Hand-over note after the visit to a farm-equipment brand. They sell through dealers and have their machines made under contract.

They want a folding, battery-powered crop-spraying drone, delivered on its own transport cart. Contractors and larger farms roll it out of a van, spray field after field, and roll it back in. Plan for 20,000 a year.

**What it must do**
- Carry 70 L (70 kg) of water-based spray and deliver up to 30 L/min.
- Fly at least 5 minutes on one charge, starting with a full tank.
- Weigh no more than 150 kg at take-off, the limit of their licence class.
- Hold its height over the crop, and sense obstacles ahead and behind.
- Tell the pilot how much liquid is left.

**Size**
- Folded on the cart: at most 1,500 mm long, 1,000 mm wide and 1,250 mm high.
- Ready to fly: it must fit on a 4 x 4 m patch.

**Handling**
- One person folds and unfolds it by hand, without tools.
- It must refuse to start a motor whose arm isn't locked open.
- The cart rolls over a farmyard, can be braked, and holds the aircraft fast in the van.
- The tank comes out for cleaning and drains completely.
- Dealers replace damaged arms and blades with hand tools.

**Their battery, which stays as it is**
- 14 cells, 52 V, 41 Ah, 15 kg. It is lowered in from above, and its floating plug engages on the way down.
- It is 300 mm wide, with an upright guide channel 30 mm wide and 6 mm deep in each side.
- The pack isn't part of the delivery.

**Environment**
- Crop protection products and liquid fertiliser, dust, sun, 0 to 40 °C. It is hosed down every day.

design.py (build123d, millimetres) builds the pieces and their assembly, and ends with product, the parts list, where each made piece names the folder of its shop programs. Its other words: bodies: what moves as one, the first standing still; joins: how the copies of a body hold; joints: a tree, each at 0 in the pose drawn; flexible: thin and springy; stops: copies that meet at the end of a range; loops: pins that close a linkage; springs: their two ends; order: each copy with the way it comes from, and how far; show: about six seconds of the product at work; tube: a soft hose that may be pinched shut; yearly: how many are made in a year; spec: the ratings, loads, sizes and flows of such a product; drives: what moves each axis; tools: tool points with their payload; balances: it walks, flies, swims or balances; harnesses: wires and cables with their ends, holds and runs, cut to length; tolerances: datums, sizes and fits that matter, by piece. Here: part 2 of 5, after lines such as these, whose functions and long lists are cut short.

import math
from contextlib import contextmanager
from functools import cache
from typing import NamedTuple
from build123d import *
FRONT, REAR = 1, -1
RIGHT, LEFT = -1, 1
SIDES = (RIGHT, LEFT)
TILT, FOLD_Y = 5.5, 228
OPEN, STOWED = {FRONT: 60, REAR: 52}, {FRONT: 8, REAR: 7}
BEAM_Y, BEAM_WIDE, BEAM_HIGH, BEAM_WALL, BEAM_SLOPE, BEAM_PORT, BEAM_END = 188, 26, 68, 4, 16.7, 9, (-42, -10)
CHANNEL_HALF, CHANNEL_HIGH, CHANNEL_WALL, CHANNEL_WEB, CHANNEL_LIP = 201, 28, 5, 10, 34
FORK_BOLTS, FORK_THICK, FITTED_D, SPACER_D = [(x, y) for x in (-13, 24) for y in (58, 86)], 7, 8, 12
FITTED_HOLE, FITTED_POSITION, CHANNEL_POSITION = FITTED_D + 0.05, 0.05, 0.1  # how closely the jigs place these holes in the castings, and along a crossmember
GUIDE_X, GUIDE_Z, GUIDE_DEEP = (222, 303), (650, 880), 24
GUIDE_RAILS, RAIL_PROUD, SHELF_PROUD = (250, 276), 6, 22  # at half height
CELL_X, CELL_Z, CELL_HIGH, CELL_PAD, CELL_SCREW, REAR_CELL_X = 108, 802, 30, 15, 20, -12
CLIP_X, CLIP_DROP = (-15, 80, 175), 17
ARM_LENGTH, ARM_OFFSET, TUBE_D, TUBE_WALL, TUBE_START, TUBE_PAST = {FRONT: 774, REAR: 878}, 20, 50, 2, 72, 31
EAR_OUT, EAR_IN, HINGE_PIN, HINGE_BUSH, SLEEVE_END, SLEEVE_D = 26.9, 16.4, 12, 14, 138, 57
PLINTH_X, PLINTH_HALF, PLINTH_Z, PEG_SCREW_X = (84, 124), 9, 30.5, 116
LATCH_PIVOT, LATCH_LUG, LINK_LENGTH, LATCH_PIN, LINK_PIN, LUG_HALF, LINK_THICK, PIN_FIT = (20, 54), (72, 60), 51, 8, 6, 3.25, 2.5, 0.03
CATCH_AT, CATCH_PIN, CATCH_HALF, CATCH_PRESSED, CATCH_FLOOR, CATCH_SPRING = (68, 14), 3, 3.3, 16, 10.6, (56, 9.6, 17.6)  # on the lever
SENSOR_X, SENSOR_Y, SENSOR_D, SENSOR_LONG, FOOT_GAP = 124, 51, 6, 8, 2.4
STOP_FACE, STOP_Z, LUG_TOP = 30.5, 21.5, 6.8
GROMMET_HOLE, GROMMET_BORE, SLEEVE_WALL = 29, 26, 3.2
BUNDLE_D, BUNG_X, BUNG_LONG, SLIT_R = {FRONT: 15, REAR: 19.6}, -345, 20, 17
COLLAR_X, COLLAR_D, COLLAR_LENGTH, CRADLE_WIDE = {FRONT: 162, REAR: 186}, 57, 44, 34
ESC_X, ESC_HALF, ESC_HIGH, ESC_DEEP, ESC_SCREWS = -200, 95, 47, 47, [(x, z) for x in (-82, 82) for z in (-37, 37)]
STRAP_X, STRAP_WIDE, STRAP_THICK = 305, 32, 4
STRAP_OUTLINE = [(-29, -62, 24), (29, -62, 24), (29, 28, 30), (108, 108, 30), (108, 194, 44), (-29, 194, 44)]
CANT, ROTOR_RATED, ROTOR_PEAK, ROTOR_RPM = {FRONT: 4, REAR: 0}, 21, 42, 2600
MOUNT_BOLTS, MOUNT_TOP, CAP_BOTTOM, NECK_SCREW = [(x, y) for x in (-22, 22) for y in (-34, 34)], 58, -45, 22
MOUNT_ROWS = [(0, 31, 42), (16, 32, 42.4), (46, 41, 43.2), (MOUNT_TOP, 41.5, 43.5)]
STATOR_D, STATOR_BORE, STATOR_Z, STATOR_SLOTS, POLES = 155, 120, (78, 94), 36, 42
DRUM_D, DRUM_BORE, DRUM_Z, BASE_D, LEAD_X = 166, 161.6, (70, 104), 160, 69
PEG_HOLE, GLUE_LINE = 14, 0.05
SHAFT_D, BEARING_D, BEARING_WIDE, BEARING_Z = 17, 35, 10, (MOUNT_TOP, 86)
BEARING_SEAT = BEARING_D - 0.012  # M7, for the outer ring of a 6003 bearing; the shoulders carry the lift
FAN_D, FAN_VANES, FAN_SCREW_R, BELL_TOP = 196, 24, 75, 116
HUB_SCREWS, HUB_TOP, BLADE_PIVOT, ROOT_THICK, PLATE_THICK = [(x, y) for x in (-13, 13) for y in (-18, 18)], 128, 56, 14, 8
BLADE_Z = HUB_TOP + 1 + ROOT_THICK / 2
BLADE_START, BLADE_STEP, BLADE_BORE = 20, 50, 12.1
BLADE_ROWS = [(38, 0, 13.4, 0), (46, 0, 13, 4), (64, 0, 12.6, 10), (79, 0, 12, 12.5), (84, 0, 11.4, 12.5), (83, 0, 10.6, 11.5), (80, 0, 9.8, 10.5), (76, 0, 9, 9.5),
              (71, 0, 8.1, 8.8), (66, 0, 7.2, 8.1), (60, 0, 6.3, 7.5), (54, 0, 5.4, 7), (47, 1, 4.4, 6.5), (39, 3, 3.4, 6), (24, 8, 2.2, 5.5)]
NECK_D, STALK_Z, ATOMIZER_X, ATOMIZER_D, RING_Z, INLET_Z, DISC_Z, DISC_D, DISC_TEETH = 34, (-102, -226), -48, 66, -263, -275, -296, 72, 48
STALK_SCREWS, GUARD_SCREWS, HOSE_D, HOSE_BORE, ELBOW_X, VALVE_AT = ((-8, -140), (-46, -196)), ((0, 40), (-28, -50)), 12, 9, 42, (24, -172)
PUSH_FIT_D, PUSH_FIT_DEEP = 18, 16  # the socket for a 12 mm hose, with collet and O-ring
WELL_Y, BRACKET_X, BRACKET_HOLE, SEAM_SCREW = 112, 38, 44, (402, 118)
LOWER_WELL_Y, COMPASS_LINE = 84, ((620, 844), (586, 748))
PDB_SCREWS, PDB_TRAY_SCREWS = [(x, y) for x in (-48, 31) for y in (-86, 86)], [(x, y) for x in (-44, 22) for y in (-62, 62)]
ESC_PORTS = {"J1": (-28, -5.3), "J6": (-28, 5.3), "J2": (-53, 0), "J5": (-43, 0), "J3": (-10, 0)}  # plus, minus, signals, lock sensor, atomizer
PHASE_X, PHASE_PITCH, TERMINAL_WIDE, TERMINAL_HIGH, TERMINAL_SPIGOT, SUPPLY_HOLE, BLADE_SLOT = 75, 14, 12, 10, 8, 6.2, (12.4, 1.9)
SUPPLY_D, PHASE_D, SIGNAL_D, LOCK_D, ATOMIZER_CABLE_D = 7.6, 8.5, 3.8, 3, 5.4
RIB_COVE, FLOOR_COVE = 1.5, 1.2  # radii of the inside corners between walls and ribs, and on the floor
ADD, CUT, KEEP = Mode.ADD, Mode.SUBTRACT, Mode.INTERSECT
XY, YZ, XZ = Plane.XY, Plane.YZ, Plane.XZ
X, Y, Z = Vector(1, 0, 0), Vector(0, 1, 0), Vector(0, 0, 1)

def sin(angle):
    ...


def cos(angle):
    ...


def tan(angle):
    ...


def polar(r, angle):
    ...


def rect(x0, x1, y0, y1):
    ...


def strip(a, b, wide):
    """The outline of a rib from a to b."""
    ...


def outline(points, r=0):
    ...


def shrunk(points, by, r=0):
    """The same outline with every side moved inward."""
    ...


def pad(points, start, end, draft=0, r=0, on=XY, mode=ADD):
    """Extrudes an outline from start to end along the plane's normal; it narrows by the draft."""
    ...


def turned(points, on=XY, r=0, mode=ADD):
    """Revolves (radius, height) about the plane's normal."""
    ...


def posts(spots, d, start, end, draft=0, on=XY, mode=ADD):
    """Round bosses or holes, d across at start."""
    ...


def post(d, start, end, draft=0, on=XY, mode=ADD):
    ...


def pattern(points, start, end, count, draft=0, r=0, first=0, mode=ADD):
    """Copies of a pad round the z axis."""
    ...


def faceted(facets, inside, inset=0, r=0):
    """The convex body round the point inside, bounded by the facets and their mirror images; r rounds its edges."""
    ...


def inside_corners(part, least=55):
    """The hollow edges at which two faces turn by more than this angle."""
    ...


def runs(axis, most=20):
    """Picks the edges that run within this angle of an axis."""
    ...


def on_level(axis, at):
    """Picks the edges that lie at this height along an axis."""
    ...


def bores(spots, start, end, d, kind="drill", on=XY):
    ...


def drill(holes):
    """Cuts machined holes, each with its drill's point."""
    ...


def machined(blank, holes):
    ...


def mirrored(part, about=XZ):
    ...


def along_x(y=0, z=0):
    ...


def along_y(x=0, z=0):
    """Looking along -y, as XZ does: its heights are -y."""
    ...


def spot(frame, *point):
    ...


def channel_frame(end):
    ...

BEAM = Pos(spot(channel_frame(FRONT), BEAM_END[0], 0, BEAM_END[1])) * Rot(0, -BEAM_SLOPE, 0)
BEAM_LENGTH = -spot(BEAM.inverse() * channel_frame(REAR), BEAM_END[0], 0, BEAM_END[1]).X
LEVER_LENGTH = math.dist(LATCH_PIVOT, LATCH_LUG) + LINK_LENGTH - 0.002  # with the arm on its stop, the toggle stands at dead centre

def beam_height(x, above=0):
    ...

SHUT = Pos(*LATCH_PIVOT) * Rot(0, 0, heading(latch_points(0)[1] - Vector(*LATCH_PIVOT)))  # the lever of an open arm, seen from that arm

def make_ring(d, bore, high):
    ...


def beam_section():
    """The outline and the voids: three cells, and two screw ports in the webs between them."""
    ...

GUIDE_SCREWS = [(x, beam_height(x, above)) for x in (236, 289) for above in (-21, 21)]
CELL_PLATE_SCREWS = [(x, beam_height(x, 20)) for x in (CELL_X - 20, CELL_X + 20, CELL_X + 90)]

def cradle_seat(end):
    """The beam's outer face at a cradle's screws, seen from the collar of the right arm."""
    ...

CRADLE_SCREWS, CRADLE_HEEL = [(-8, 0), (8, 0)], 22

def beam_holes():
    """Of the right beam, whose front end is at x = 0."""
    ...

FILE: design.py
def make_beam(side):
    skin, voids = beam_section()
    with BuildPart() as beam:
        pad(skin, -BEAM_LENGTH, 0, on=YZ)
        for void in voids:
            pad(void, -BEAM_LENGTH, 0, on=YZ, mode=CUT)
        drill(beam_holes())
    return beam.part if side == RIGHT else mirrored(beam.part)


def web_x(z, inside=False):
    return BEAM_END[0] - (z - BEAM_END[1]) * tan(BEAM_SLOPE + TILT) + inside * CHANNEL_WEB / cos(BEAM_SLOPE + TILT)


def channel_section():
    high, low = CHANNEL_HIGH, CHANNEL_HIGH - CHANNEL_WALL
    return [(CHANNEL_LIP, high), (web_x(high), high), (web_x(-high), -high), (CHANNEL_LIP, -high), (CHANNEL_LIP, -low), (web_x(-low, True), -low), (web_x(low, True), low), (CHANNEL_LIP, low)]


def web_plane(end):
    """On the web's inner face, in line with the beams' screw ports; its x runs along the crossmember."""
    at = BEAM * (Pos(CHANNEL_WEB, 0, 0) if end == FRONT else Pos(-BEAM_LENGTH - CHANNEL_WEB, 0, 0) * Rot(0, 180, 0))
    return Plane(channel_frame(end).inverse() * at * YZ.location)


WEB_SCREWS, WEB_WINDOW, WEB_WINDOW_Y = [(side * BEAM_Y, k * BEAM_PORT) for side in SIDES for k in (-1, 1)], 28, 72


def channel_holes(end):
    """The forks' fitted bolts are reamed to the forks' own jig. The holes for the beams' screws go on through the flange, to let the driver in."""
    top, web = CHANNEL_HIGH, web_plane(end)
    holes = bores([(x, side * (FOLD_Y - y)) for x, y in FORK_BOLTS for side in SIDES], top, -top - 1, FITTED_HOLE, "ream") + bores(WEB_SCREWS, -CHANNEL_WEB, 82, 9, on=web)
    holes += bores([(BRACKET_X - 16, side * WELL_Y) for side in SIDES], top, top - 8, 4, "tap")
    if end == FRONT:
        return holes + bores(PDB_TRAY_SCREWS, top, top - 8, 4, "tap") + bores([(BRACKET_X - 16, side * LOWER_WELL_Y) for side in SIDES], -top, 8 - top, 4, "tap")
    holes += bores([(side * WEB_WINDOW_Y, 0) for side in SIDES], -CHANNEL_WEB, 0.5, WEB_WINDOW, on=web)
    return holes + bores([(REAR_CELL_X, k * CELL_SCREW) for k in (-1, 1)], -top, 8 - top, 4, "tap")


def make_channel(end):
    with BuildPart() as channel:
        pad(channel_section(), -CHANNEL_HALF, CHANNEL_HALF, on=XZ)
        drill(channel_holes(end))
    return channel.part


def fork_pivot(end):
    pivot = Vector(*LATCH_PIVOT).rotate(Axis.Z, -OPEN[end])
    return pivot.X, pivot.Y


@cache
def fork_casting(end):
    """The half on a corner's +z side: a cheek, and half of the wall beside the latch."""
    (x, y), top = fork_pivot(end), CHANNEL_HIGH + FORK_THICK
    with BuildPart() as half:
        pad([(-27, 96, 4), (38, 96, 4), (41, 60, 20), (x + 13, y + 18, 8), (x + 13, y - 9, 10), (16, -21, 24), (-27, -21, 20)], CHANNEL_HIGH, top, 20)
        pad([(36, 58), (x + 7, y + 15), (x + 10, y + 18.5), (40, 61)], CHANNEL_HIGH, 0, 1, r=1)
        for pocket in ([(-17, 18), (3, 44), (-17, 46)], [(-8, 19), (26, 19), (9, 41)], [(15, 44), (34, 20), (42, 28), (31, 47)], [(18, 12), (20, -9), (40, -1), (36, 12)], rect(-4, 15, 54, 88)):
            pad(pocket, top, top - 3, 8, r=2, mode=CUT)
        post(HINGE_PIN - 1.5, top, CHANNEL_HIGH, 3, mode=CUT)
    return half.part


def fork_holes(end):
    top = CHANNEL_HIGH + FORK_THICK
    pins = ((FORK_BOLTS, FITTED_HOLE), ([(0, 0)], HINGE_PIN), ([fork_pivot(end)], LATCH_PIN - PIN_FIT))
    return [hole for spots, d in pins for hole in bores(spots, top, CHANNEL_HIGH - 1, d, "ream")]


def make_fork(end, upper):
    half = machined(fork_casting(end), fork_holes(end))
    return half if upper else mirrored(half, XY)


def make_crush_sleeve():
    return make_ring(SPACER_D, FITTED_D + 1, 2 * (CHANNEL_HIGH - CHANNEL_WALL))


TIE_AT, TIE_HIGH = (5.5, 84), 4.5


def make_tie_mount():
    with BuildPart() as mount:
        pad(rect(-10, 10, -10, 10), 0, 1, r=2)
        pad([(-5, 1), (-5, TIE_HIGH), (5, TIE_HIGH), (5, 1), (3, 1), (3, TIE_HIGH - 1.3), (-3, TIE_HIGH - 1.3), (-3, 1)], -2.5, 2.5, on=YZ)
    return mount.part


def make_hinge_bush():
    """In an ear of the sleeve; its flange, above z = 0, runs on the fork."""
    bore, r = HINGE_PIN / 2 + 0.01, HINGE_BUSH / 2 + 0.02
    with BuildPart() as bush:
        turned([(bore, 1), (10, 1), (10, 0), (r, 0), (r, -10.5), (r - 0.3, -11), (bore, -11)])
    return bush.part


GUIDE_BACK, GUIDE_HORN, GUIDE_BAR = BEAM_Y - BEAM_WIDE / 2, (22, 12), 4


@cache
def guide_moulding():
    """The battery slides down its two rails, which lean as the socket does, and stands on its shelf; heights on XZ are -y."""
    (x0, x1), (z0, z1), back, (wide, high) = GUIDE_X, GUIDE_Z, GUIDE_BACK, GUIDE_HORN
    shape = [(x0, z0), (x1, z0), (x1, z1 + high), (x1 - wide, z1 + high), (x1 - wide, z1, 1.2), (x0 + wide, z1, 1.2), (x0 + wide, z1 + high), (x0, z1 + high)]
    face, leaning = back - GUIDE_DEEP, lambda x, z: (x + (z - (z0 + z1) / 2) * tan(TILT), z)
    shelf = [(x, z0 + 18 - (x - x0) * tan(TILT)) for x in (x0 + 1.5, x1 - 20)]
    with BuildPart() as guide:
        pad(shrunk(shape, 0.45, 4.5), back, face, -1, on=XZ)
        pad(shrunk(shape, 2.6, 4.5), face, back - 3, 1, on=XZ, mode=CUT)
        for x, splay in zip(GUIDE_RAILS, (4, -12)):  # they draw together at the top, as a lead-in
            left, right = ([leaning(x + k, z0 + 1.5), leaning(x + k, z1 - 22), leaning(x + k + splay, z1 - 1.5)] for k in (-1.6, 1.6))
            pad(left + right[::-1], back - 2, face - RAIL_PROUD, 0.6, on=XZ)
        pad(strip(*shelf, 3.8), back - 2, face - SHELF_PROUD, 0.6, on=XZ)
        for z in (z0 + 36, z0 + 72, z1 - 26):
            pad(rect(x0 + 1.5, x1 - 1.5, z - 1.2, z + 1.2), back - 2, back - 13, 1, on=XZ)
        fillet(inside_corners(guide.part).filter_by(runs(Y)), RIB_COVE)
        fillet(inside_corners(guide.part).filter_by(on_level(Y, 3 - back)), FLOOR_COVE)
        for low, top in ((z0 + 8, z0 + 66), (z1 - 42, z1 - 8)):
            for left in (x0 + 7, x1 - 37):
                pad(rect(left, left + 30, low, top), back, back - 0.8, 20, r=2, on=XZ, mode=CUT)
        posts(GUIDE_SCREWS, 4.5, back - 4, back + 1, on=XZ, mode=CUT)
    return guide.part


def guide_bar_plane():
    """Of the bar between the horns, under which the battery's latch clicks."""
    return Plane((sum(GUIDE_X) / 2, GUIDE_DEEP / 2 - GUIDE_BACK, GUIDE_Z[1] + GUIDE_HORN[1] / 2), x_dir=Y, z_dir=X)


def guide_holes():
    half = (GUIDE_X[1] - GUIDE_X[0]) / 2
    return [hole for k in SIDES for hole in bores([(0, 0)], k * half, k * (half - GUIDE_HORN[0] - 1), GUIDE_BAR - 0.1, on=guide_bar_plane())]


def make_guide(side):
    guide = machined(guide_moulding(), guide_holes())
    return guide if side == RIGHT else mirrored(guide)


@cache
def cradle_moulding(end):
    """Holds the folded right arm by its collar. The origin is the collar's middle, and the beam lies toward -y and -z."""
    seat, r, half = cradle_seat(end), COLLAR_D / 2, CRADLE_WIDE / 2
    shape = [(-10, 21), (-80, 42), (-80, -48), (-10, -21)] if end == FRONT else [(-10, 21), (-42, 14, 12), (-80, -30), (-80, -46), (-10, -21)]
    heel = seat.origin.Z - CRADLE_HEEL
    with BuildPart() as room:
        pad(shrunk(shape, 3), half, 3 - half, 0.6, on=YZ)
        post(COLLAR_D + 6.2, -half, half, 0.6, on=YZ, mode=CUT)
        split(bisect_by=seat.offset(3.5))
        fillet(room.edges().filter_by(runs(X)), RIB_COVE)
        fillet(room.edges().filter_by(on_level(X, 3 - half)), FLOOR_COVE)
    with BuildPart() as cradle:
        pad(rect(-90, -50, heel, -38), -half, half, 0.6, on=YZ)
        split(bisect_by=seat.offset(3.5), keep=Keep.BOTTOM)
        pad([(-90, heel), (-60, heel), (-15, -25.5), (-15, -22), (-90, -22)], -half, 3 - half, 0.6, on=YZ)
        pad(shape, -half, half, 0.6, on=YZ)
        split(bisect_by=seat)
        post(COLLAR_D + 6.2, -half, half, 0.6, on=YZ)
        fillet(inside_corners(cradle.part).filter_by(runs(X)).filter_by(lambda edge: edge.length > half), RIB_COVE)
        fillet(inside_corners(cradle.part).filter_by(on_level(X, 3 - half)), FLOOR_COVE)
        add(room.part, mode=CUT)
        post(COLLAR_D - 0.8, -half, half, -0.6, on=YZ, mode=CUT)
        pad([(0, 1.9 - r), (10, 1.9 - r), (13, -r), (13, -r - 9), (40, -r), (40, r), (13, r + 9), (13, r), (10, r - 1.9), (0, r - 1.9)], -half, half, -0.6, on=YZ, mode=CUT)
    return cradle.part


def cradle_holes(end):
    return bores(CRADLE_SCREWS, 3.5, -1, 4.5, on=cradle_seat(end))


def make_cradle(end, side):
    cradle = machined(cradle_moulding(end), cradle_holes(end))
    return cradle if side == RIGHT else mirrored(cradle, XY)


CELL_SCREWS = [(CELL_X + k * 10, CELL_Z + CELL_HIGH / 2) for k in (-1, 1)]
CELL_PLATE = [(CELL_X - 31, beam_height(CELL_X - 31, 9)), (CELL_X + 100, beam_height(CELL_X + 100, 9)), (CELL_X + 100, CELL_Z + 20), (CELL_X + 44, CELL_Z + 20), (CELL_X + 31, CELL_Z + CELL_HIGH), (CELL_X - 31, CELL_Z + CELL_HIGH)]


def make_cell_plate():
    with BuildPart() as plate:
        pad(CELL_PLATE, -1.5, 1.5, r=5)
        posts(CELL_SCREWS + CELL_PLATE_SCREWS, 4.5, -2, 2, mode=CUT)
    return plate.part


def make_load_cell():
    with BuildPart() as cell:
        pad(rect(-28, 28, -16, 16), 0, CELL_HIGH - 5, r=3)
        pad(rect(-15, 15, -15, 15), CELL_HIGH - 5, CELL_HIGH, 20, r=3)
        posts([(-CELL_SCREW, 0), (CELL_SCREW, 0)], 4.5, 0, CELL_HIGH, mode=CUT)
        for side in SIDES:
            posts([(k * 10, CELL_HIGH / 2) for k in (-1, 1)], 4, side * 16, side * 6, on=XZ, mode=CUT)
    return cell.part


def make_cell_pad():
    with BuildPart() as button:
        turned([(0, 0), (11, 0), (11, 3), (13, 5), (13, CELL_PAD - 2), (10, CELL_PAD), (0, CELL_PAD)])
    return button.part


CLIP_RINGS, CLIP_BORE = (-10.5, 11), 17.5


def make_clip():
    """Twin clip under a beam, for the leads and the hose of a rear arm. It is screwed on at the origin."""
    with BuildPart() as clip:
        pad([(-13, 0), (13, 0), (13, -3), (-13, -3)], -8, 8, on=YZ)
        pad([(-22, -3), (22, -3), (22, -CLIP_DROP - 12, 10), (-22, -CLIP_DROP - 12, 10)], 5, 12, on=YZ)
        posts([(CLIP_RINGS[0], -CLIP_DROP)], CLIP_BORE, 4, 13, on=YZ, mode=CUT)
        posts([(CLIP_RINGS[1], -CLIP_DROP)], HOSE_D + 0.5, 4, 13, on=YZ, mode=CUT)
        pad(rect(-13, 13, -6, 0), 5, 12, on=YZ)
        post(4.5, 0, -3, mode=CUT)
    return clip.part


# Arms


@cache
def sleeve_slides():
    """The rooms in the sleeve: between its ears, and round the tube."""
    wall, r = TUBE_START - SLEEVE_WALL, TUBE_D / 2 + 0.04
    with BuildPart() as ears:
        pad(rect(-40, 64, -EAR_IN - 1.3, EAR_IN + 1.3), -60, 44, 0.55, on=YZ)
        pad(rect(-5.6, 45.6, -EAR_IN - 0.1, EAR_IN + 0.1), 43, wall, 1, r=3, on=YZ)
    with BuildPart() as socket:
        turned([(0, wall), (GROMMET_HOLE / 2 - 0.1, wall), (GROMMET_HOLE / 2 + 0.1, TUBE_START), (r, TUBE_START), (r + 0.68, SLEEVE_END), (r + 0.68, SLEEVE_END + 50), (0, SLEEVE_END + 50)], on=along_x(ARM_OFFSET))
    return ears.part, socket.part


@cache
def sleeve_casting():
    (x, y), beak = LATCH_LUG, [spot(SHUT, *point) for point in ((56, 5.6), (64, 5), (70, -1), (70, -3), (56, -3))]  # the catch hooks under the beak
    root = [(-22, -22, 21), (22, -22, 30), (48, -9, 20), (TUBE_START, -9, 2), (TUBE_START, 49, 2), (46, 49, 8), (36, 59, 3), (STOP_FACE, 59, 2), (STOP_FACE, 44, 6), (2, 22, 6), (-22, 22, 21)]
    pockets = [[(13, -18), (22, -17.5), (46, -4), (26, 17), (22.5, 13), (22.5, -7)], [(29, 20), (51, -5), (51, 45)], [(9, 21), (21, 16), (47, 45.5), (42, 49), (34.5, 49), (34.5, 43)], rect(54, 66, -4, 18), rect(54, 66, 22, 44)]
    pockets += [[polar(r, angle + k) for r, k in ((12, -20), (19, -23), (19, 0), (19, 23), (12, 20))] for angle in range(15, 360, 60)]
    with BuildPart() as sleeve:
        for side in SIDES:
            pad(root, 0, side * EAR_OUT, 1)
            pad([(x - 18, 47), (x + 13, 47), (x + 9, y + LUG_TOP, 4), (x - 9, y + LUG_TOP, 4)], 0, side * LUG_HALF, 2)
            pad([(point.X, point.Y) for point in beak], 0, side * LUG_HALF, 2, r=0.5)
            pad(rect(SENSOR_X - 7, SENSOR_X + 7, 45, SENSOR_Y), 0, side * 5, 1, r=1)
            pad(rect(*PLINTH_X, ARM_OFFSET - PLINTH_HALF - 1, ARM_OFFSET + PLINTH_HALF + 1), side * 22, side * PLINTH_Z, 7, r=4)
            post(HINGE_BUSH - 0.8, side * EAR_OUT, side * EAR_IN, 2, mode=CUT)
            for pocket in pockets:
                pad(pocket, side * EAR_OUT, side * (EAR_OUT - 4), 6, r=1.5, mode=CUT)
        turned([(0, TUBE_START - 2), (SLEEVE_D / 2, TUBE_START - 2), (SLEEVE_D / 2, SLEEVE_END - 10), (SLEEVE_D / 2 - 1, SLEEVE_END), (0, SLEEVE_END)], on=along_x(ARM_OFFSET))
        add(list(sleeve_slides()), mode=CUT)
    return sleeve.part


STOP_SCREWS = [(LATCH_PIVOT[1], side * STOP_Z) for side in SIDES]


def sleeve_holes():
    holes = bores([(0, 0)], EAR_OUT, -EAR_OUT - 1, HINGE_BUSH, "ream") + bores([LATCH_LUG], LUG_HALF, -LUG_HALF - 1, LINK_PIN + 0.05, "ream") + bores(STOP_SCREWS, STOP_FACE, 45, 5, "tap", YZ)
    holes += [hole for side in SIDES for hole in bores([(PEG_SCREW_X, ARM_OFFSET)], side * PLINTH_Z, side * 22, 5, "tap")]
    return holes + bores([(SENSOR_X, 0)], -SENSOR_Y, SENSOR_LONG - SENSOR_Y, SENSOR_D + 0.1, on=XZ)


def make_sleeve():
    return machined(sleeve_casting(), sleeve_holes())


LEVER_ARCH, LEVER_BACK, LEVER_HALF, LEVER_CHEEK, WINDOW_X, MAGNET = 8, 20, 14, 8, (44, 63, 80, 88), (4, 2)


@cache
def lever_slide():
    """The catch's window, with a floor at each end and a seat for its spring; heights on XZ are -y."""
    (a, b, c, d), half = WINDOW_X, CATCH_HALF + 0.15
    with BuildPart() as room:
        pad(rect(a, d, -half, half), -CATCH_FLOOR, -LEVER_BACK - 50, -0.6, on=XZ)
        pad(rect(b, c, -half, half), -CATCH_FLOOR, -LEVER_ARCH, 0.6, on=XZ)
        posts([(CATCH_SPRING[0], 0)], 5.4, -CATCH_FLOOR, -CATCH_SPRING[1], 3, on=XZ)
    return room.part


def sole_plane():
    """Under the lever's foot, looking at the lock sensor."""
    return Plane(SHUT.inverse() * along_y(SENSOR_X).offset(-SENSOR_Y - FOOT_GAP).location)


@cache
def lever_casting():
    """Turns about the origin, and arches over the sleeve's lug. At dead centre its catch drops in; the links' preload then draws it 1 degree further, until its foot lands."""
    b, sole = LEVER_LENGTH, [sole_plane().from_local_coords((x, 0)) for x in (-7, 7)]
    back = [(-8, -8, 7), (7, -8, 7), (26, LEVER_ARCH, 20), (b + 8, LEVER_ARCH, 40), (b + 56, -12), (b + 58, -8), (b + 4, LEVER_BACK, 50), (22, LEVER_BACK, 30), (3, 8, 6), (-8, 8, 7)]
    grooves = [([(9.5, -0.5, 1), (24.5, 11.6, 6), (40, 11.6, 1), (40, 16.6, 1), (22.5, 16.6, 9), (6.5, 3.5, 1)], LUG_HALF),
               ([(92, 11.6, 1), (b, 11.6, 20), (b + 11, 9.6, 1), (b + 12, 13.4, 1), (b, 16.6, 20), (92, 16.6, 1)], LUG_HALF), (shrunk(rect(43, 89, 11.6, 16.6), 0, 1), LEVER_CHEEK)]
    with BuildPart() as lever:
        for side in SIDES:
            pad(back, 0, side * LEVER_HALF, 2)
            pad([(b - 14, 10), (b - 8, -4, 6), *((point.X, point.Y, 1.5) for point in sole), (b + 22, 5), (b, 15)], 0, side * LUG_HALF, 2)
            for groove, floor in grooves:
                pad(groove, side * LEVER_HALF, side * floor, 2.5, mode=CUT)
        post(6.4, -LEVER_HALF, LEVER_HALF, -1, mode=CUT)
        add(lever_slide(), mode=CUT)
    return lever.part


def lever_holes():
    holes = bores([(0, 0)], LEVER_HALF, -LEVER_HALF - 1, LATCH_PIN + 0.05, "ream") + bores([(LEVER_LENGTH, 0)], LUG_HALF, -LUG_HALF - 1, LINK_PIN + 0.05, "ream")
    return holes + bores([CATCH_AT], LEVER_CHEEK, -LEVER_CHEEK - 1, CATCH_PIN - PIN_FIT, "ream") + bores([(0, 0)], 0, -MAGNET[1] - 0.1, MAGNET[0] + 0.1, on=sole_plane())


def make_lever():
    return machined(lever_casting(), lever_holes())


def catch_outline():
    """The thumb's pad, the notch for the spring, the hook with its lead-in, and the tail that lies on the lever's floor."""
    x, _, top = CATCH_SPRING
    return [(45, 21.5), (45, 17.5), (51, 15.5), (x - 2.7, 15.5), (x - 2.7, top), (x + 2.7, top), (x + 2.7, 15.5), (62, 14), (64, 10.8), (70.6, 6), (70.6, -3.2), (66, -3.2), (66, -4.6),
            (71, -9.5), (76, -9.5), (76, 8), (79, CATCH_FLOOR), (86, CATCH_FLOOR), (86, 14), (72, 20), (62, 21.5)]


def make_catch():
    """Locks the shut lever to the sleeve until a thumb presses it."""
    with BuildPart() as catch:
        pad(catch_outline(), -CATCH_HALF, CATCH_HALF, r=0.3)
        posts([CATCH_AT], CATCH_PIN + 0.15, -CATCH_HALF, CATCH_HALF, mode=CUT)
    return catch.part


def make_catch_spring():
    """11 long when free."""
    wire, r, coils, long = 0.5, 2.25, 7, CATCH_SPRING[2] - CATCH_SPRING[1]
    path = Edge.make_helix((long - wire) / coils, long - wire, r, center=(0, 0, wire / 2))
    with BuildPart() as spring:
        sweep(Face(Wire.make_circle(wire / 2, Plane(path @ 0, z_dir=path % 0))), path, is_frenet=True)
    return spring.part


def make_slug(d, long):
    with BuildPart() as slug:
        post(d, 0, long)
    return slug.part


LINK_OUTLINE = [(-6.5, -6.5, 6.4), (LINK_LENGTH + 6.5, -6.5, 6.4), (LINK_LENGTH + 6.5, 6.5, 6.4), (-6.5, 6.5, 6.4)]


def make_link():
    with BuildPart() as link:
        pad(LINK_OUTLINE, 0, LINK_THICK)
        posts([(0, 0), (LINK_LENGTH, 0)], LINK_PIN, 0, LINK_THICK, mode=CUT)
    return link.part


LEAD_SLOT = (-62, 22, 11)


def make_tube(end):
    """Roll-wrapped carbon tube, with a slot for the leads under the controller; x = 0 at the motor. Its holes set the motor's cant, on either side of the aircraft."""
    start = TUBE_START - ARM_LENGTH[end]
    with BuildPart() as tube:
        post(TUBE_D, start, TUBE_PAST, on=YZ)
        post(TUBE_D - 2 * TUBE_WALL, start, TUBE_PAST, on=YZ, mode=CUT)
        pad(rect(ESC_X + LEAD_SLOT[0], ESC_X + LEAD_SLOT[1], -LEAD_SLOT[2], LEAD_SLOT[2]), 0, TUBE_D, r=10, on=XZ, mode=CUT)
        for turn in (CANT[end], 180 - CANT[end]):
            post(PEG_HOLE, 0, TUBE_D, on=XY.rotated((turn, 0, 0)), mode=CUT)
        posts([(PEG_SCREW_X - ARM_LENGTH[end], 0)], 5.1, -TUBE_D, TUBE_D, mode=CUT)
        posts([(SENSOR_X - ARM_LENGTH[end], 0)], SENSOR_D + 0.5, 0, -TUBE_D, on=XZ, mode=CUT)
    return tube.part


def make_grommet(bore, hole, wall):
    r, groove, lip = bore / 2, hole / 2, hole / 2 + 1.6
    with BuildPart() as grommet:
        turned([(r, -wall - 2), (lip, -wall - 2), (lip, -wall), (groove, -wall), (groove, 0), (lip, 0), (lip, 2), (r, 2)])
    return grommet.part


def make_bung(end):
    """Grips the leads, and keeps them off the tube's wall; the lock sensor's lead lies in its slit."""
    with BuildPart() as bung:
        add(make_ring(TUBE_D - 2 * TUBE_WALL + 1, BUNDLE_D[end] + 0.5, BUNG_LONG))
        posts([(SLIT_R, 0)], LOCK_D, 0, BUNG_LONG, mode=CUT)
    return bung.part


def make_tube_plug():
    r = TUBE_D / 2 - TUBE_WALL
    with BuildPart() as plug:
        turned([(PUSH_FIT_D / 2 - 0.1, 0), (r - 2.6, 0), (r - 2.4, -11), (r - 0.2, -11), (r + 0.15, 0), (r + 2, 0), (r + 1.8, 3), (PUSH_FIT_D / 2 - 0.2, 3)], on=YZ)
    return plug.part


@cache
def collar_moulding():
    r, half = COLLAR_D / 2, COLLAR_LENGTH / 2
    with BuildPart() as collar:
        turned([(TUBE_D / 2, -half), (r - 1, -half), (r, 3 - half), (r, half - 3), (r - 1, half), (TUBE_D / 2, half)], on=YZ)
        pad([(-15, r - 2), (15, r - 2), (7, r + 9, 4), (-7, r + 9, 4)], -5, 5)
        pad(rect(20, 50, -0.8, 0.8), -half, half, on=YZ, mode=CUT)
    return collar.part


def collar_holes():
    return bores([(0, COLLAR_D / 2 + 4)], 5, -6, 3.2)


def make_collar():
    return machined(collar_moulding(), collar_holes())


def make_strap():
    """Clips on a rear tube and keeps its two folded blades together; it pulls off outward."""
    half, r = STRAP_WIDE / 2, TUBE_D / 2
    with BuildPart() as strap:
        pad(STRAP_OUTLINE, -half, half, on=YZ)
        pad(shrunk(STRAP_OUTLINE, STRAP_THICK), -half, half, on=YZ, mode=CUT)
        post(TUBE_D + 2 * STRAP_THICK + 1, -half, half, on=YZ)
        post(TUBE_D - 0.6, -half, half, on=YZ, mode=CUT)
        pad(rect(-40, -10, 1.5 - r, r - 1.5), -half, half, on=YZ, mode=CUT)
        pad(rect(-40, -10, r - 2, BLADE_Z + 14), -half, half, on=YZ, mode=CUT)
    return strap.part


# Speed controller: clamped round the tube, with its fins toward -y (heights on XZ)

ESC_OUTLINE = [(-ESC_HALF, -ESC_HIGH, 10), (ESC_HALF, -ESC_HIGH, 10), (ESC_HALF, ESC_HIGH, 10), (-ESC_HALF, ESC_HIGH, 10)]
ESC_BOARD = rect(-89, 89, -42.5, 42.5)
ESC_BOARD_THICK, ESC_GAP, ESC_PAD, ESC_PRESSED, ESC_HOT = 2, 2.5, 1.5, 1, rect(18, 51, -39, 39)
SINK_THICK, SINK_SCREWS, ESC_SEAL, SEAL_PRESSED = 3, [(x, z) for x in (13, 56) for z in (-13.5, 13.5)], 1.4, 1
PHASES, PHASE_WINDOW = [(PHASE_X, k * PHASE_PITCH) for k in (-1, 0, 1)], rect(67, 84, -22, 22)
LID_X, LID_HALF, LID_HIGH, LID_SCREWS, LID_LEAD, GLAND_X = (63, 96), 26, 19.5, [(71, -30.5), (71, 30.5)], 10.5, (88, 94)  # heights from the sink's inner face
GLAND_FLOOR, GLAND_TOP = (16.5, 19), 29  # from the tube's axis


def make_saddle():
    r, long = TUBE_D / 2, ESC_HALF + 13
    with BuildPart() as saddle:
        turned([(0, -long), (r, -long), (r + 2.6, 1 - long), (r + 2.6, long - 1), (r, long), (0, long)], on=YZ)
        split(bisect_by=XZ.offset(-1), keep=Keep.BOTTOM)
        for side in SIDES:
            pad(rect(1.5 - long, long - 1.5, side * 20, side * 24.6), -3, -17, 1.5, on=XZ)
        fillet(inside_corners(saddle.part, 20).filter_by(runs(X)).filter_by_position(Axis.Y, 4, 15), 2.5)
        pad([(-long + 2, -30), (-89, -45, 6), (89, -45, 6), (long - 2, -30), (long - 2, 30), (89, 45, 6), (-89, 45, 6), (-long + 2, 30)], -1, -4, 3, on=XZ)
        for x in range(-70, 71, 20):
            pad(rect(x - 1.2, x + 1.2, -42, 42), -3, -15, 1.5, on=XZ)
        for side in SIDES:
            pad(rect(-70, 70, side * 39.8, side * 42), -3, -9, 1.5, on=XZ)
        fillet(inside_corners(saddle.part).filter_by(runs(Y, 40)).filter_by_position(Axis.X, -80, 80), RIB_COVE)
        fillet(inside_corners(saddle.part).filter_by(on_level(Y, 4)), FLOOR_COVE)
        post(TUBE_D, -long - 1, long + 1, on=YZ, mode=CUT)
        posts(ESC_SCREWS, 4.5, 0, -5, on=XZ, mode=CUT)
    return saddle.part


def esc_room():
    with BuildPart() as room:
        pad(shrunk(ESC_OUTLINE, 2.5), ESC_DEEP, 3.5, 1, on=XZ)
        post(TUBE_D + 5, -ESC_HALF, ESC_HALF, on=YZ, mode=CUT)
    return room.part


def make_esc_tray():
    r, board = TUBE_D / 2, ESC_DEEP - ESC_GAP - ESC_BOARD_THICK
    with BuildPart() as tray:
        pad(ESC_OUTLINE, ESC_DEEP - SEAL_PRESSED, 1, 1, on=XZ)
        add(esc_room(), mode=CUT)
        posts(ESC_SCREWS, 10, 3, board, 0.6, on=XZ)
        for x, z in ESC_SCREWS:
            pad(rect(x - 1.9, x + 1.9, z, math.copysign(ESC_HIGH - 1.5, z)), 3, board - 1, 0.6, on=XZ)
        fillet(inside_corners(tray.part).filter_by(runs(Y)), 0.9)  # as much as the gap between post and wall takes
        fillet(inside_corners(tray.part).filter_by_position(Axis.Y, -r - 5, 0), 0.8)
        post(TUBE_D, -ESC_HALF - 1, ESC_HALF + 1, on=YZ, mode=CUT)
        posts(ESC_SCREWS, 5.3, 1, board, 0.55, on=XZ, mode=CUT)
        pad(rect(LEAD_SLOT[0], LEAD_SLOT[1], -LEAD_SLOT[2], LEAD_SLOT[2]), r - 6, r + 4, 1, r=10, on=XZ, mode=CUT)
    return tray.part


def make_esc_seal():
    with BuildPart() as seal:
        pad(ESC_OUTLINE, 0, ESC_SEAL, 3, on=XZ)
        pad(shrunk(ESC_OUTLINE, 2.8), 0, ESC_SEAL, -3, on=XZ, mode=CUT)
    return seal.part


def gland_holes(end):
    """Where each lead leaves the controller."""
    sizes = {"J1": SUPPLY_D, "J6": SUPPLY_D, "J2": SIGNAL_D, "J5": LOCK_D} | ({"J3": ATOMIZER_CABLE_D} if end == REAR else {})
    return {ref: (ESC_PORTS[ref][0], -ESC_PORTS[ref][1], d) for ref, d in sizes.items()}


def make_lead_gland(end):
    """A rubber tub that lines the slots of tray and tube; its floor grips each lead, so that nothing in the tube gets to the board."""
    slot, (low, floor), rim = shrunk(rect(LEAD_SLOT[0], LEAD_SLOT[1], -LEAD_SLOT[2], LEAD_SLOT[2]), 0, 10), GLAND_FLOOR, TUBE_D / 2 + 2.5
    with BuildPart() as gland:
        pad(shrunk(slot, -0.2), rim, low, 1, on=XZ)
        pad(shrunk(slot, -2), GLAND_TOP, rim, 3, on=XZ)
        pad(shrunk(slot, 1.3), GLAND_TOP, floor, 1, on=XZ, mode=CUT)
        for x, z, d in gland_holes(end).values():
            posts([(x, z)], d, floor, low, 1, on=XZ, mode=CUT)
    return gland.part


@cache
def heat_sink_casting():
    with BuildPart() as sink:
        pad(ESC_OUTLINE, 0, SINK_THICK, 3, on=XZ)
        with BuildPart(mode=Mode.PRIVATE) as fin:
            pad(rect(-1.2, 1.2, 4 - ESC_HIGH, ESC_HIGH - 4), 2.5, 16, 2, on=XZ)
        add([Pos(x, 0, 0) * fin.part for x in range(-72, 61, 6)])
        posts(ESC_SCREWS, 7.5, 2.5, 13, 2, on=XZ)
        posts(ESC_SCREWS, 8, 0, -ESC_GAP, 5, on=XZ)
        posts(SINK_SCREWS, 6.6, 0, -ESC_GAP, 5, on=XZ)
        posts(SINK_SCREWS, 6, 2.5, 6, 3, on=XZ)
        posts(LID_SCREWS, 6.4, 2.5, 9, 2, on=XZ)
        pad(ESC_HOT, 0, ESC_PRESSED - ESC_GAP, 10, r=3, on=XZ)
        pad(PHASE_WINDOW, 0, SINK_THICK, -2, r=3, on=XZ, mode=CUT)
    return sink.part


def heat_sink_holes():
    return bores(ESC_SCREWS, -ESC_GAP, 15, 4, "tap", XZ) + bores(SINK_SCREWS, -ESC_GAP, 3, 3, "tap", XZ) + bores(LID_SCREWS, 9, 3, 3, "tap", XZ)


def make_heat_sink():
    return machined(heat_sink_casting(), heat_sink_holes())


LID_OUTLINE, LID_FOOT = shrunk(rect(*LID_X, -LID_HALF, LID_HALF), 0, 3), SINK_THICK + SEAL_PRESSED


@cache
def lid_seal_pins():
    with BuildPart() as pins:
        posts([(-LID_LEAD, z) for _, z in PHASES], PHASE_D - 0.2, GLAND_X[0], GLAND_X[1], -0.6, on=YZ)
        pad(rect(-LID_HIGH, -LID_FOOT - 1, -LID_HALF, LID_HALF), GLAND_X[1], GLAND_X[1] + 50, on=YZ)
    return pins.part


def make_lid_seal():
    """A frame under the terminal lid, and a wall that grips the three phase leads; it stays on the motor's leads."""
    with BuildPart() as seal:
        pad(rect(LID_X[0], GLAND_X[1], -LID_HALF, LID_HALF), SINK_THICK, SINK_THICK + ESC_SEAL, r=2, on=XZ)
        pad(rect(*GLAND_X, 2.2 - LID_HALF, LID_HALF - 2.2), SINK_THICK, LID_HIGH - 2.2, 1, on=XZ)
        pad(PHASE_WINDOW, SINK_THICK, SINK_THICK + ESC_SEAL, -3, r=3, on=XZ, mode=CUT)
        add(lid_seal_pins(), mode=CUT)
    return seal.part


def make_terminal_lid():
    """Over the motor's terminals; it is open toward the motor, where it squeezes the seal's wall."""
    with BuildPart() as lid:
        pad(LID_OUTLINE, LID_FOOT, LID_HIGH, 1, on=XZ)
        split(bisect_by=Plane((LID_X[1] - 0.4, -LID_FOOT, 0), z_dir=(cos(3), -sin(3), 0)), keep=Keep.BOTTOM)
        posts(LID_SCREWS, 11, LID_FOOT, 12, 1, on=XZ)
        posts(LID_SCREWS, 7, LID_FOOT, 9, 2, on=XZ, mode=CUT)
        pad([(LID_X[0] + 2.4, 2.4 - LID_HALF, 1), (LID_X[1] + 2, 2.4 - LID_HALF), (LID_X[1] + 2, LID_HALF - 2.4), (LID_X[0] + 2.4, LID_HALF - 2.4, 1)], LID_FOOT, LID_HIGH - 2.5, 1, on=XZ, mode=CUT)
        posts(LID_SCREWS, 3.4, 9, 12, 1, on=XZ, mode=CUT)
    return lid.part

def make_board(points, thick, holes, wires=(), blades=()):
    """The bare board, with its M4 screw holes, its other holes (x, y, d) and the slots for blades."""
    with BuildPart() as board:
        pad(points, 0, thick, r=4)
        posts(holes, 4.3, 0, thick, mode=CUT)
        for x, y, d in wires:
            posts([(x, y)], d, 0, thick, mode=CUT)
        for x, y in blades:
            pad(rect(x - BLADE_SLOT[0] / 2, x + BLADE_SLOT[0] / 2, y - BLADE_SLOT[1] / 2, y + BLADE_SLOT[1] / 2), 0, thick, r=0.9, mode=CUT)
    return board.part


def make_esc_board():
    holes = [(*ESC_PORTS[ref], SUPPLY_HOLE) for ref in ("J1", "J6")] + [(*at, TERMINAL_SPIGOT) for at in PHASES] + [(*at, 3.2) for at in SINK_SCREWS]
    return make_board(ESC_BOARD, ESC_BOARD_THICK, ESC_SCREWS, holes)


def make_thermal_pad():
    with BuildPart() as sheet:
        pad(shrunk(ESC_HOT, 1), 0, ESC_PAD, r=2)
    return sheet.part


# Motor mount and motor


def mount_windows(side):
    """The lattice in the side walls, on its way out."""
    with BuildPart() as windows:
        for points in ([(-14.5, 29), (-2.5, 29), (-8.5, 19)], [(2.5, 29), (14.5, 29), (8.5, 19)], [(-5.5, 17), (5.5, 17), (0, 26.5)], rect(-13, -5, 8, 14), rect(5, 13, 8, 14)):
            pad(shrunk(points, -0.15, 1.2), side * 47, side * 37.4, 2, on=XZ)
    return windows.part


@cache
def mount_casting():
    """Bonded to the tube, where its peg sets the cant; the epoxy keeps aluminium and carbon apart. The cap closes on it, metal to metal."""
    rows = lambda wall: [XY.offset(z).location * outline(rect(wall - x, x - wall, wall - y, y - wall), 6 - wall) for z, x, y in MOUNT_ROWS]
    with BuildPart() as room:
        loft(rows(4.2), ruled=True)
        split(bisect_by=XY.offset(5))
        post(TUBE_D + 6.5, -60, 60, on=YZ, mode=CUT)
        for x, y in MOUNT_BOLTS:
            pad([(x * 0.68, y * 0.9), (x * 0.82, y * 0.8), (x * 1.34, y * 0.8), (x * 1.34, y * 1.6), (x * 0.68, y * 1.6)], 0, MOUNT_TOP, 0.8, mode=CUT)
    with BuildPart() as mount:
        loft(rows(0), ruled=True)
        add(room.part, mode=CUT)
        post(TUBE_D + 2 * GLUE_LINE, -60, 60, on=YZ, mode=CUT)
        post(PEG_HOLE - 0.02, TUBE_D / 2 + 1, TUBE_D / 2 - TUBE_WALL - 0.4, 1)
        posts(MOUNT_BOLTS, 8.2, MOUNT_TOP, -1, 0.8, mode=CUT)
        add([mount_windows(side) for side in SIDES], mode=CUT)
    return mount.part


def mount_holes():
    return [hole for side in SIDES for hole in bores(GUARD_SCREWS[:1], side * 44, side * 37, 4, "tap", XZ)]


def make_mount():
    return machined(mount_casting(), mount_holes())


@cache
def mount_cap_casting():
    (_, x, y), r, screws = MOUNT_ROWS[0], TUBE_D / 2, [(0, side * NECK_SCREW) for side in SIDES]
    with BuildPart() as cap:
        turned([(0, -x), (r, -x), (r + 3, 1 - x), (r + 3, x - 1), (r, x), (0, x)], on=YZ)
        split(bisect_by=XY, keep=Keep.BOTTOM)
        pad(rect(-x, x, -y, y), 0, -6, 3, r=6)
        for rib in (-13, 13):
            pad(rect(rib - 1.5, rib + 1.5, 2 - y, y - 2), -5, -17, 2)
        post(34, -15, CAP_BOTTOM, 1)
        pad(rect(-3.9, 3.9, -NECK_SCREW - 5, NECK_SCREW + 5), -8, CAP_BOTTOM, 0.8, r=3)
        post(27, CAP_BOTTOM, -28.5, 2, mode=CUT)
        post(14, -30, -20, 2, mode=CUT)
        post(TUBE_D + 2 * GLUE_LINE, -60, 60, on=YZ, mode=CUT)
        posts(MOUNT_BOLTS, 6.6, 0, -7, -2, mode=CUT)
    return cap.part


def mount_cap_holes():
    return bores([(0, side * NECK_SCREW) for side in SIDES], CAP_BOTTOM, CAP_BOTTOM + 9, 4, "tap")


def make_mount_cap():
    return machined(mount_cap_casting(), mount_cap_holes())


TOWER_TOP = BEARING_Z[1] + BEARING_WIDE
STATOR_SEAT = STATOR_BORE - 0.1


@cache
def motor_base_casting():
    z, r, seat, bore = MOUNT_TOP, BASE_D / 2, STATOR_BORE / 2, BEARING_D / 2
    with BuildPart() as base:
        turned([(bore - 0.4, z), (r, z), (r - 0.3, z + 10), (r - 2.8, z + 10), (r - 3.2, z + 3), (seat + 3, z + 3), (seat + 2.5, STATOR_Z[0] + 0.4), (seat + 0.7, STATOR_Z[0] + 0.4), (seat + 0.4, STATOR_Z[1]),
                (seat - 2.4, STATOR_Z[1]), (seat - 3, z + 3), (bore + 4.6, z + 3), (bore + 3.8, TOWER_TOP), (bore - 0.4, TOWER_TOP), (bore - 0.7, BEARING_Z[1] + 0.4), (15.2, BEARING_Z[1] + 0.4),
                (14.8, z + BEARING_WIDE - 0.4), (bore - 0.7, z + BEARING_WIDE - 0.4)])
        for x, y in MOUNT_BOLTS:
            pad(strip((0.5 * x, 0.5 * y), (1.43 * x, 1.43 * y), 3), z + 2, z + 20, 1.5)
        posts(MOUNT_BOLTS, 12, z + 2, z + 22, 1.5)
        posts(MOUNT_BOLTS, 4.6, z, z + 23, 1.2, mode=CUT)
        pattern(rect(64.5, 74, -9, 9), z - 0.5, z + 4, 12, 2, r=3, mode=CUT)
        pad(rect(64, 76, -15, 15), z - 0.5, z + 4, 2, r=4, mode=CUT)
    return base.part


def motor_base_holes():
    return bores(MOUNT_BOLTS, MOUNT_TOP, MOUNT_TOP + 25, 6, "tap")


def make_motor_base():
    with BuildPart() as base:
        add(motor_base_casting())
        turned(rect(STATOR_SEAT / 2, STATOR_BORE / 2 + 4, STATOR_Z[0], TOWER_TOP), mode=CUT)
        for z in BEARING_Z:
            post(BEARING_SEAT, z, z + BEARING_WIDE, mode=CUT)
        drill(motor_base_holes())
    return base.part


def make_stator():
    (z0, z1), r = STATOR_Z, STATOR_D / 2
    with BuildPart() as stator:
        turned([(STATOR_BORE / 2, z0 + 0.6), (STATOR_BORE / 2 + 0.6, z0), (STATOR_BORE / 2 + 4.5, z0), (STATOR_BORE / 2 + 4.5, z1), (STATOR_BORE / 2, z1)])
        pattern([(64, -4.6), (r - 2, -5.6), (r - 2, 5.6), (64, 4.6)], z0 - 5, z1 + 5, STATOR_SLOTS)
        turned(rect(r - 2.2, r, z0, z1))
        pad(rect(LEAD_X - 4.5, LEAD_X + 4.5, -14, 14), MOUNT_TOP, z0 - 4, r=4)  # the potted ends of the phase leads
    return stator.part


def make_magnet_ring():
    with BuildPart() as ring:
        turned([(DRUM_BORE / 2, DRUM_Z[0]), (DRUM_D / 2, DRUM_Z[0]), (DRUM_D / 2, DRUM_Z[1]), (DRUM_BORE / 2 + 0.5, DRUM_Z[1]), (DRUM_BORE / 2, DRUM_Z[1] - 0.5)])
        pattern(rect(STATOR_D / 2 + 0.6, DRUM_BORE / 2 + 0.5, -4.8, 4.8), STATOR_Z[0] - 1, STATOR_Z[1] + 1, POLES)
    return ring.part


FAN_SCREWS, SHAFT_FIT = [polar(FAN_SCREW_R, 30 + 120 * k) for k in range(3)], 0.04
BELL_SPIGOT, BELL_RIM = DRUM_BORE - 0.1, DRUM_Z[1] + 2.5
BELL_RIB, BELL_COVE, BELL_BOSS_END = 5, 2.5, TOWER_TOP + 2


@cache
def bell_casting():
    """Ribs tie the bosses of the propeller's screws to the shaft's hub."""
    z, top, spigot, r = DRUM_Z[1], BELL_TOP + 0.4, BELL_SPIGOT / 2, FAN_D / 2
    with BuildPart() as bell:
        turned([(7.6, top), (38, top), (42, BELL_RIM), (r - 0.2, BELL_RIM), (r, z), (spigot + 0.6, z), (spigot + 0.4, z - 4), (spigot - 2.8, z - 4), (spigot - 3.2, z), (39.5, z), (36, top - 3.5),
                (13, top - 3.5, BELL_COVE), (12.4, BELL_BOSS_END), (11, BELL_BOSS_END), (10.8, TOWER_TOP - 0.4), (8.1, TOWER_TOP - 0.4)])
        posts(HUB_SCREWS, 11.5, top - 3, BELL_BOSS_END, 2)
        for x, y in HUB_SCREWS:
            pad(strip((x / 2, y / 2), (x, y), BELL_RIB), top - 3, BELL_BOSS_END, 2)
        posts(FAN_SCREWS, 8, z + 1, z - 2, 3)
        posts(HUB_SCREWS, 4.6, top, BELL_BOSS_END, 1.5, mode=CUT)
        pattern([(47, -14), (68, -22), (68, 22), (47, 14)], z - 0.5, BELL_RIM + 1, 6, 3, r=5, mode=CUT)
    return bell.part


def bell_holes():
    return bores(HUB_SCREWS, BELL_TOP, BELL_BOSS_END - 3, 6, "tap") + bores(FAN_SCREWS, BELL_RIM, DRUM_Z[1] - 3, 3, "tap")


def make_bell():
    with BuildPart() as bell:
        add(bell_casting())
        turned(rect(BELL_SPIGOT / 2, BELL_SPIGOT / 2 + 2, DRUM_Z[1] - 5, DRUM_Z[1]), mode=CUT)
        post(24, TOWER_TOP - 1, TOWER_TOP, mode=CUT)
        split(bisect_by=XY.offset(BELL_TOP), keep=Keep.BOTTOM)
        post(SHAFT_D - SHAFT_FIT, TOWER_TOP, BELL_TOP, mode=CUT)
        drill(bell_holes())
    return bell.part


SHAFT_HEAD, SHAFT_END = (23.9, 3), MOUNT_TOP + 0.5


def shaft_holes():
    return bores([(0, 0)], SHAFT_END, SHAFT_END + 16, 8, "tap")


def make_shaft():
    r, (head, thick) = SHAFT_D / 2, SHAFT_HEAD
    with BuildPart() as shaft:
        turned([(0, SHAFT_END), (r - 0.5, SHAFT_END), (r, SHAFT_END + 0.5), (r, BELL_TOP), (head / 2, BELL_TOP), (head / 2, BELL_TOP + thick), (0, BELL_TOP + thick)])
        drill(shaft_holes())
    return shaft.part


def make_bearing_spacer():
    return make_ring(22, 18, BEARING_Z[1] - BEARING_Z[0] - BEARING_WIDE)


def make_fan_cap():
    r, top = FAN_D / 2, BELL_TOP
    with BuildPart() as cap:
        turned([(39.6, top - 0.5), (r - 0.3, top - 0.5), (r, top - 2.7), (40.5, top - 2.7)])
        pattern(rect(80, r - 0.6, -0.9, 0.9), top - 2, BELL_RIM, FAN_VANES, 1.5, first=7.5)
        posts(FAN_SCREWS, 10.5, top - 2, BELL_RIM, 2)
        posts(FAN_SCREWS, 6.8, top, BELL_RIM + 2.5, 2, mode=CUT)
        posts(FAN_SCREWS, 3.4, BELL_RIM, top, mode=CUT)
    return cap.part


# Propeller

PIVOTS = [(0, side * BLADE_PIVOT) for side in SIDES]
WAVE_STRIP, WAVE_PRESSED = 0.3, 0.7
BUSH_HIGH = ROOT_THICK + 2 + WAVE_PRESSED  # the root, two friction washers, and the wave washer as it is pressed
PLATE_Z = HUB_TOP + BUSH_HIGH
HUB_OUTLINE = [(-23, -79, 22), (23, -79, 22), (23, 79, 22), (-23, 79, 22)]
PLATE_OUTLINE = [(-26, -80, 20), (26, -80, 20), (18, 0, 150), (26, 80, 20), (-26, 80, 20), (-18, 0, 150)]
FORGING_STOCK = 1


@cache
def hub_forging():
    middle = (BELL_TOP + HUB_TOP) / 2
    with BuildPart() as hub:
        for z in (BELL_TOP - FORGING_STOCK, HUB_TOP + FORGING_STOCK):
            pad(HUB_OUTLINE, middle, z, 5)
    return hub.part


def make_hub():
    with BuildPart() as hub:
        add(hub_forging())
        pad(rect(-40, 40, -90, 90), BELL_TOP, HUB_TOP, mode=KEEP)
        post(SHAFT_HEAD[0] + 0.1, BELL_TOP, HUB_TOP, mode=CUT)
        posts(HUB_SCREWS, 6.6, BELL_TOP, HUB_TOP, mode=CUT)
        posts(PIVOTS, 8, BELL_TOP, HUB_TOP, mode=CUT)
    return hub.part


@cache
def plate_forging():
    with BuildPart() as plate:
        pad(PLATE_OUTLINE, 2, -FORGING_STOCK, 5)
        pad(PLATE_OUTLINE, 2, PLATE_THICK - 3, 25)
        pad(rect(-12, 12, -69, 69), PLATE_THICK - 3, PLATE_THICK, 25, r=11)
    return plate.part


def make_clamp_plate():
    with BuildPart() as plate:
        add(plate_forging())
        split(bisect_by=XY)
        posts(PIVOTS, 8.5, 0, PLATE_THICK, mode=CUT)
    return plate.part


def make_blade_bush():
    return make_ring(12, 8.2, BUSH_HIGH)


def make_friction_washer():
    return make_ring(42, 12.1, 1)


def make_wave_washer():
    """1.6 high when free; it presses with about 150 N."""
    wave = [(x, -0.1 + (WAVE_PRESSED + 0.2 - WAVE_STRIP) * (k % 2)) for k, x in enumerate((-18, -9, 0, 9, 18))]
    with BuildPart() as washer:
        pad([(x, z, 12 * (abs(x) < 18)) for x, z in wave + [(x, z + WAVE_STRIP) for x, z in wave[::-1]]], -13, 13, on=XZ)
        turned(rect(6.25, 12, -1, 2), mode=KEEP)
    return washer.part


def chord_line(x, row, reach=1):
    """Leading and trailing edge of a blade that turns anticlockwise, seen from above."""
    chord, sweep, _, angle = row
    return [Vector(x, y - sweep, y * tan(angle)) for y in (chord / 2 * reach, -chord / 2 * reach)]


def camber_point(x, row, u):
    """On the section's mean line, at the share u of its chord."""
    lead, trail = chord_line(x, row)
    return lead + (trail - lead) * u + Z * (0.12 * row[0] * min(row[3] / 8, 1) * u * (1 - u))


def aerofoil(x, row):
    shares, fullness, thick, land = (0, 0.05, 0.15, 0.3, 0.5, 0.75, 1), (0.2, 0.66, 0.96, 0.97, 0.66, 0.26, 0), row[2], 1.2
    upper, lower = ([camber_point(x, row, u) + Z * (side * (land + (thick - land) * f) / 2) for u, f in zip(shares, fullness)] for side in (1, -1))
    return Wire([Edge.make_spline(upper, parameters=shares), Edge.make_line(upper[-1], lower[-1]), Edge.make_spline(lower, parameters=shares), Edge.make_line(lower[0], upper[0])])


@cache
def blade_shape(anticlockwise):
    """Solid. Its sections are thickest near the leading edge: stiff in twist and with their mass forward, they should be free of flutter beyond the motor's top speed, which a spin test has yet to show."""
    half = ROOT_THICK / 2
    if not anticlockwise:
        return mirrored(blade_shape(True))
    eye = [(-22, -22, 18), (22, -22, 16), (28, 0, 30), (22, 22, 16), (-22, 22, 18)]
    with BuildPart() as blade:
        add(Solid.make_loft([aerofoil(BLADE_START + k * BLADE_STEP, row) for k, row in enumerate(BLADE_ROWS)]))
        for side in SIDES:
            pad(eye, 0, side * half, 1.5)
        post(BLADE_BORE, -half, half, -0.5, mode=CUT)
    return blade.part


CORE_NOSE, CORE_LAND, CORE_ROWS, CORE_EYE = 4, 1, 12, [(-19, 8, -8), (-15, 15, -15), (-7, 19, -19), (12, 19, -19), (19, 17, -16), (26, 15, -10)]  # the eye: x, leading and trailing edge


def core_lines():
    """The core's sections: both edges, and its thickness."""
    eye = [(Vector(x, lead), Vector(x, trail), ROOT_THICK / 3) for x, lead, trail in CORE_EYE]
    rows = [(BLADE_START + k * BLADE_STEP, BLADE_ROWS[k]) for k in range(1, CORE_ROWS)]
    return eye + [(camber_point(x, row, CORE_NOSE / row[0]), camber_point(x, row, 0.3 + 0.032 * row[2]), row[2] / 3) for x, row in rows]


@cache
def make_blade_core(anticlockwise):
    """The middle third of the blade's thickness."""
    if not anticlockwise:
        return mirrored(make_blade_core(True))
    sections = []
    for lead, trail, thick in core_lines():
        aft, up = (trail - lead).normalized() * thick, Z * thick / 2
        nose, tail = lead + aft / 4, trail - aft * (2 if lead.X > BLADE_START else 0.25)
        heel, land = trail - aft / 32, Z * CORE_LAND / 2
        sections.append(Wire.make_polygon([lead, nose + up, tail + up, heel + land, trail, heel - land, tail - up, nose - up]))
    with BuildPart() as core:
        add(Solid.make_loft(sections, ruled=True))
        post(BLADE_BORE, -ROOT_THICK / 2, ROOT_THICK / 2, -0.5, mode=CUT)
    return core.part


@cache
def make_blade(anticlockwise):
    with BuildPart() as blade:
        add(blade_shape(anticlockwise))
        add(make_blade_core(anticlockwise), mode=CUT)
    return blade.part


# Guard and atomizer of a rear arm; each right half lies toward -y (heights on XZ)

GUARD = [((-40, 57), (88, 57), 3), ((88, 57), (104, 30), 3), ((104, 30), (106, -14), 3), ((106, -14), (94, -48), 3), ((94, -48), (24, -68), 3), ((24, -68), (-40, -64), 3), ((-40, -64), (-40, 57), 3),
         ((0, 72, 0), (50, 72, 0), (0, 72, 10)), ((0, 72, 22), (50, 72, 22), (0, 58, 57)), ((50, 72, 0), (50, 72, 10), (104, 40, 0)), ((0, 72, -25), (50, 72, -22), (0, 50, -62))]


def guard_body():
    return faceted(GUARD, (20, 0, 0), 0, 14)


def make_guard(right):
    with BuildPart() as guard:
        add(guard_body())
        split(bisect_by=XZ)
        pad([(-50, 62), (80, 62), (84, 20, 10), (84, -22, 10), (62, -46, 10), (-15, -46), (-15, -40), (-50, -40)], 0, 44, 2, on=XZ, mode=CUT)
        pad([(-50, 8), (46, 8, 8), (46, -30, 8), (-50, -30)], 40, 64, 2, on=XZ, mode=CUT)
        pad([(20, 22, 8), (68, 22, 8), (68, -32, 8), (20, -32, 8)], 40, 55, 2, on=XZ, mode=CUT)
        pad(rect(-18.5, 56, -75, -40), 0, 31, 2, r=4, on=XZ, mode=CUT)
        posts(GUARD_SCREWS[:1], 16, 46, 43, 5, on=XZ)
        posts(GUARD_SCREWS, 5.6, 0, 60, -0.6, on=XZ, mode=CUT)
        posts(GUARD_SCREWS[:1], 12, 50, 80, -3, on=XZ, mode=CUT)
        posts(GUARD_SCREWS[1:], 11, 16, 80, -2, on=XZ, mode=CUT)
    return guard.part if right else mirrored(guard.part)


NECK_FLANGE, NECK_LIMITER = 4, 4.4


NECK_LINER_Z, NECK_END = TUBE_WALL + 0.5 - TUBE_D / 2, STALK_Z[0] - 6
NECK_KEYS, MOTOR_FLAT = [(-3.8, -16), (3.8, -16), (4.6, 0), (3.8, 16), (-3.8, 16), (-4.6, 0)], 17


def neck_bore():
    with BuildPart() as bore:
        turned([(0, NECK_END), (7, NECK_END), (7, CAP_BOTTOM), (5.2, CAP_BOTTOM + 14), (5.2, NECK_LINER_Z), (0, NECK_LINER_Z)])
    return bore.part


def make_neck():
    """A rubber sleeve that lets the atomizer give way; two keys in its groove keep the stalk from turning. Its spigot lines the cable's hole in the mount's cap and in the tube."""
    top, r, groove = CAP_BOTTOM - NECK_FLANGE, NECK_D / 2, STALK_Z[0]
    with BuildPart() as neck:
        pad(rect(-17, 17, -28, 28), CAP_BOTTOM, top, r=12)
        turned([(0, top), (r - 1, top), (r - 1, -60), (r - 3, -66), (r - 3, -76), (r, -82), (r, groove), (12, groove), (12, groove - 2.5), (13.5, groove - 2.5), (13, NECK_END), (0, NECK_END)])
        pad(NECK_KEYS, groove, NECK_END, r=1)
        turned([(0, CAP_BOTTOM), (9, CAP_BOTTOM), (6.8, CAP_BOTTOM + 14), (6.6, NECK_LINER_Z), (0, NECK_LINER_Z)])
        add(neck_bore(), mode=CUT)
        posts([(0, side * NECK_SCREW) for side in SIDES], 6, CAP_BOTTOM, top, mode=CUT)
    return neck.part


STALK_FRONT = 21
STALK = [((-20, STALK_Z[0]), (STALK_FRONT, STALK_Z[0]), 0.6), ((STALK_FRONT, STALK_Z[0]), (STALK_FRONT, -120), 2), ((STALK_FRONT, -120), (-12, STALK_Z[1]), 2), ((-12, STALK_Z[1]), (-82, STALK_Z[1]), 0.6),
         ((-82, STALK_Z[1]), (-81, -202), 2), ((-81, -202), (-20, -110), 2), ((0, 21, -102), (10, 21, -102), (0, 34, -226)),
         ((-20, 10, -110), (-81, 16, -202), (-66, 32, -204)), ((STALK_FRONT, 10, -120), (-12, 18, -226), (-26, 34, -226))]
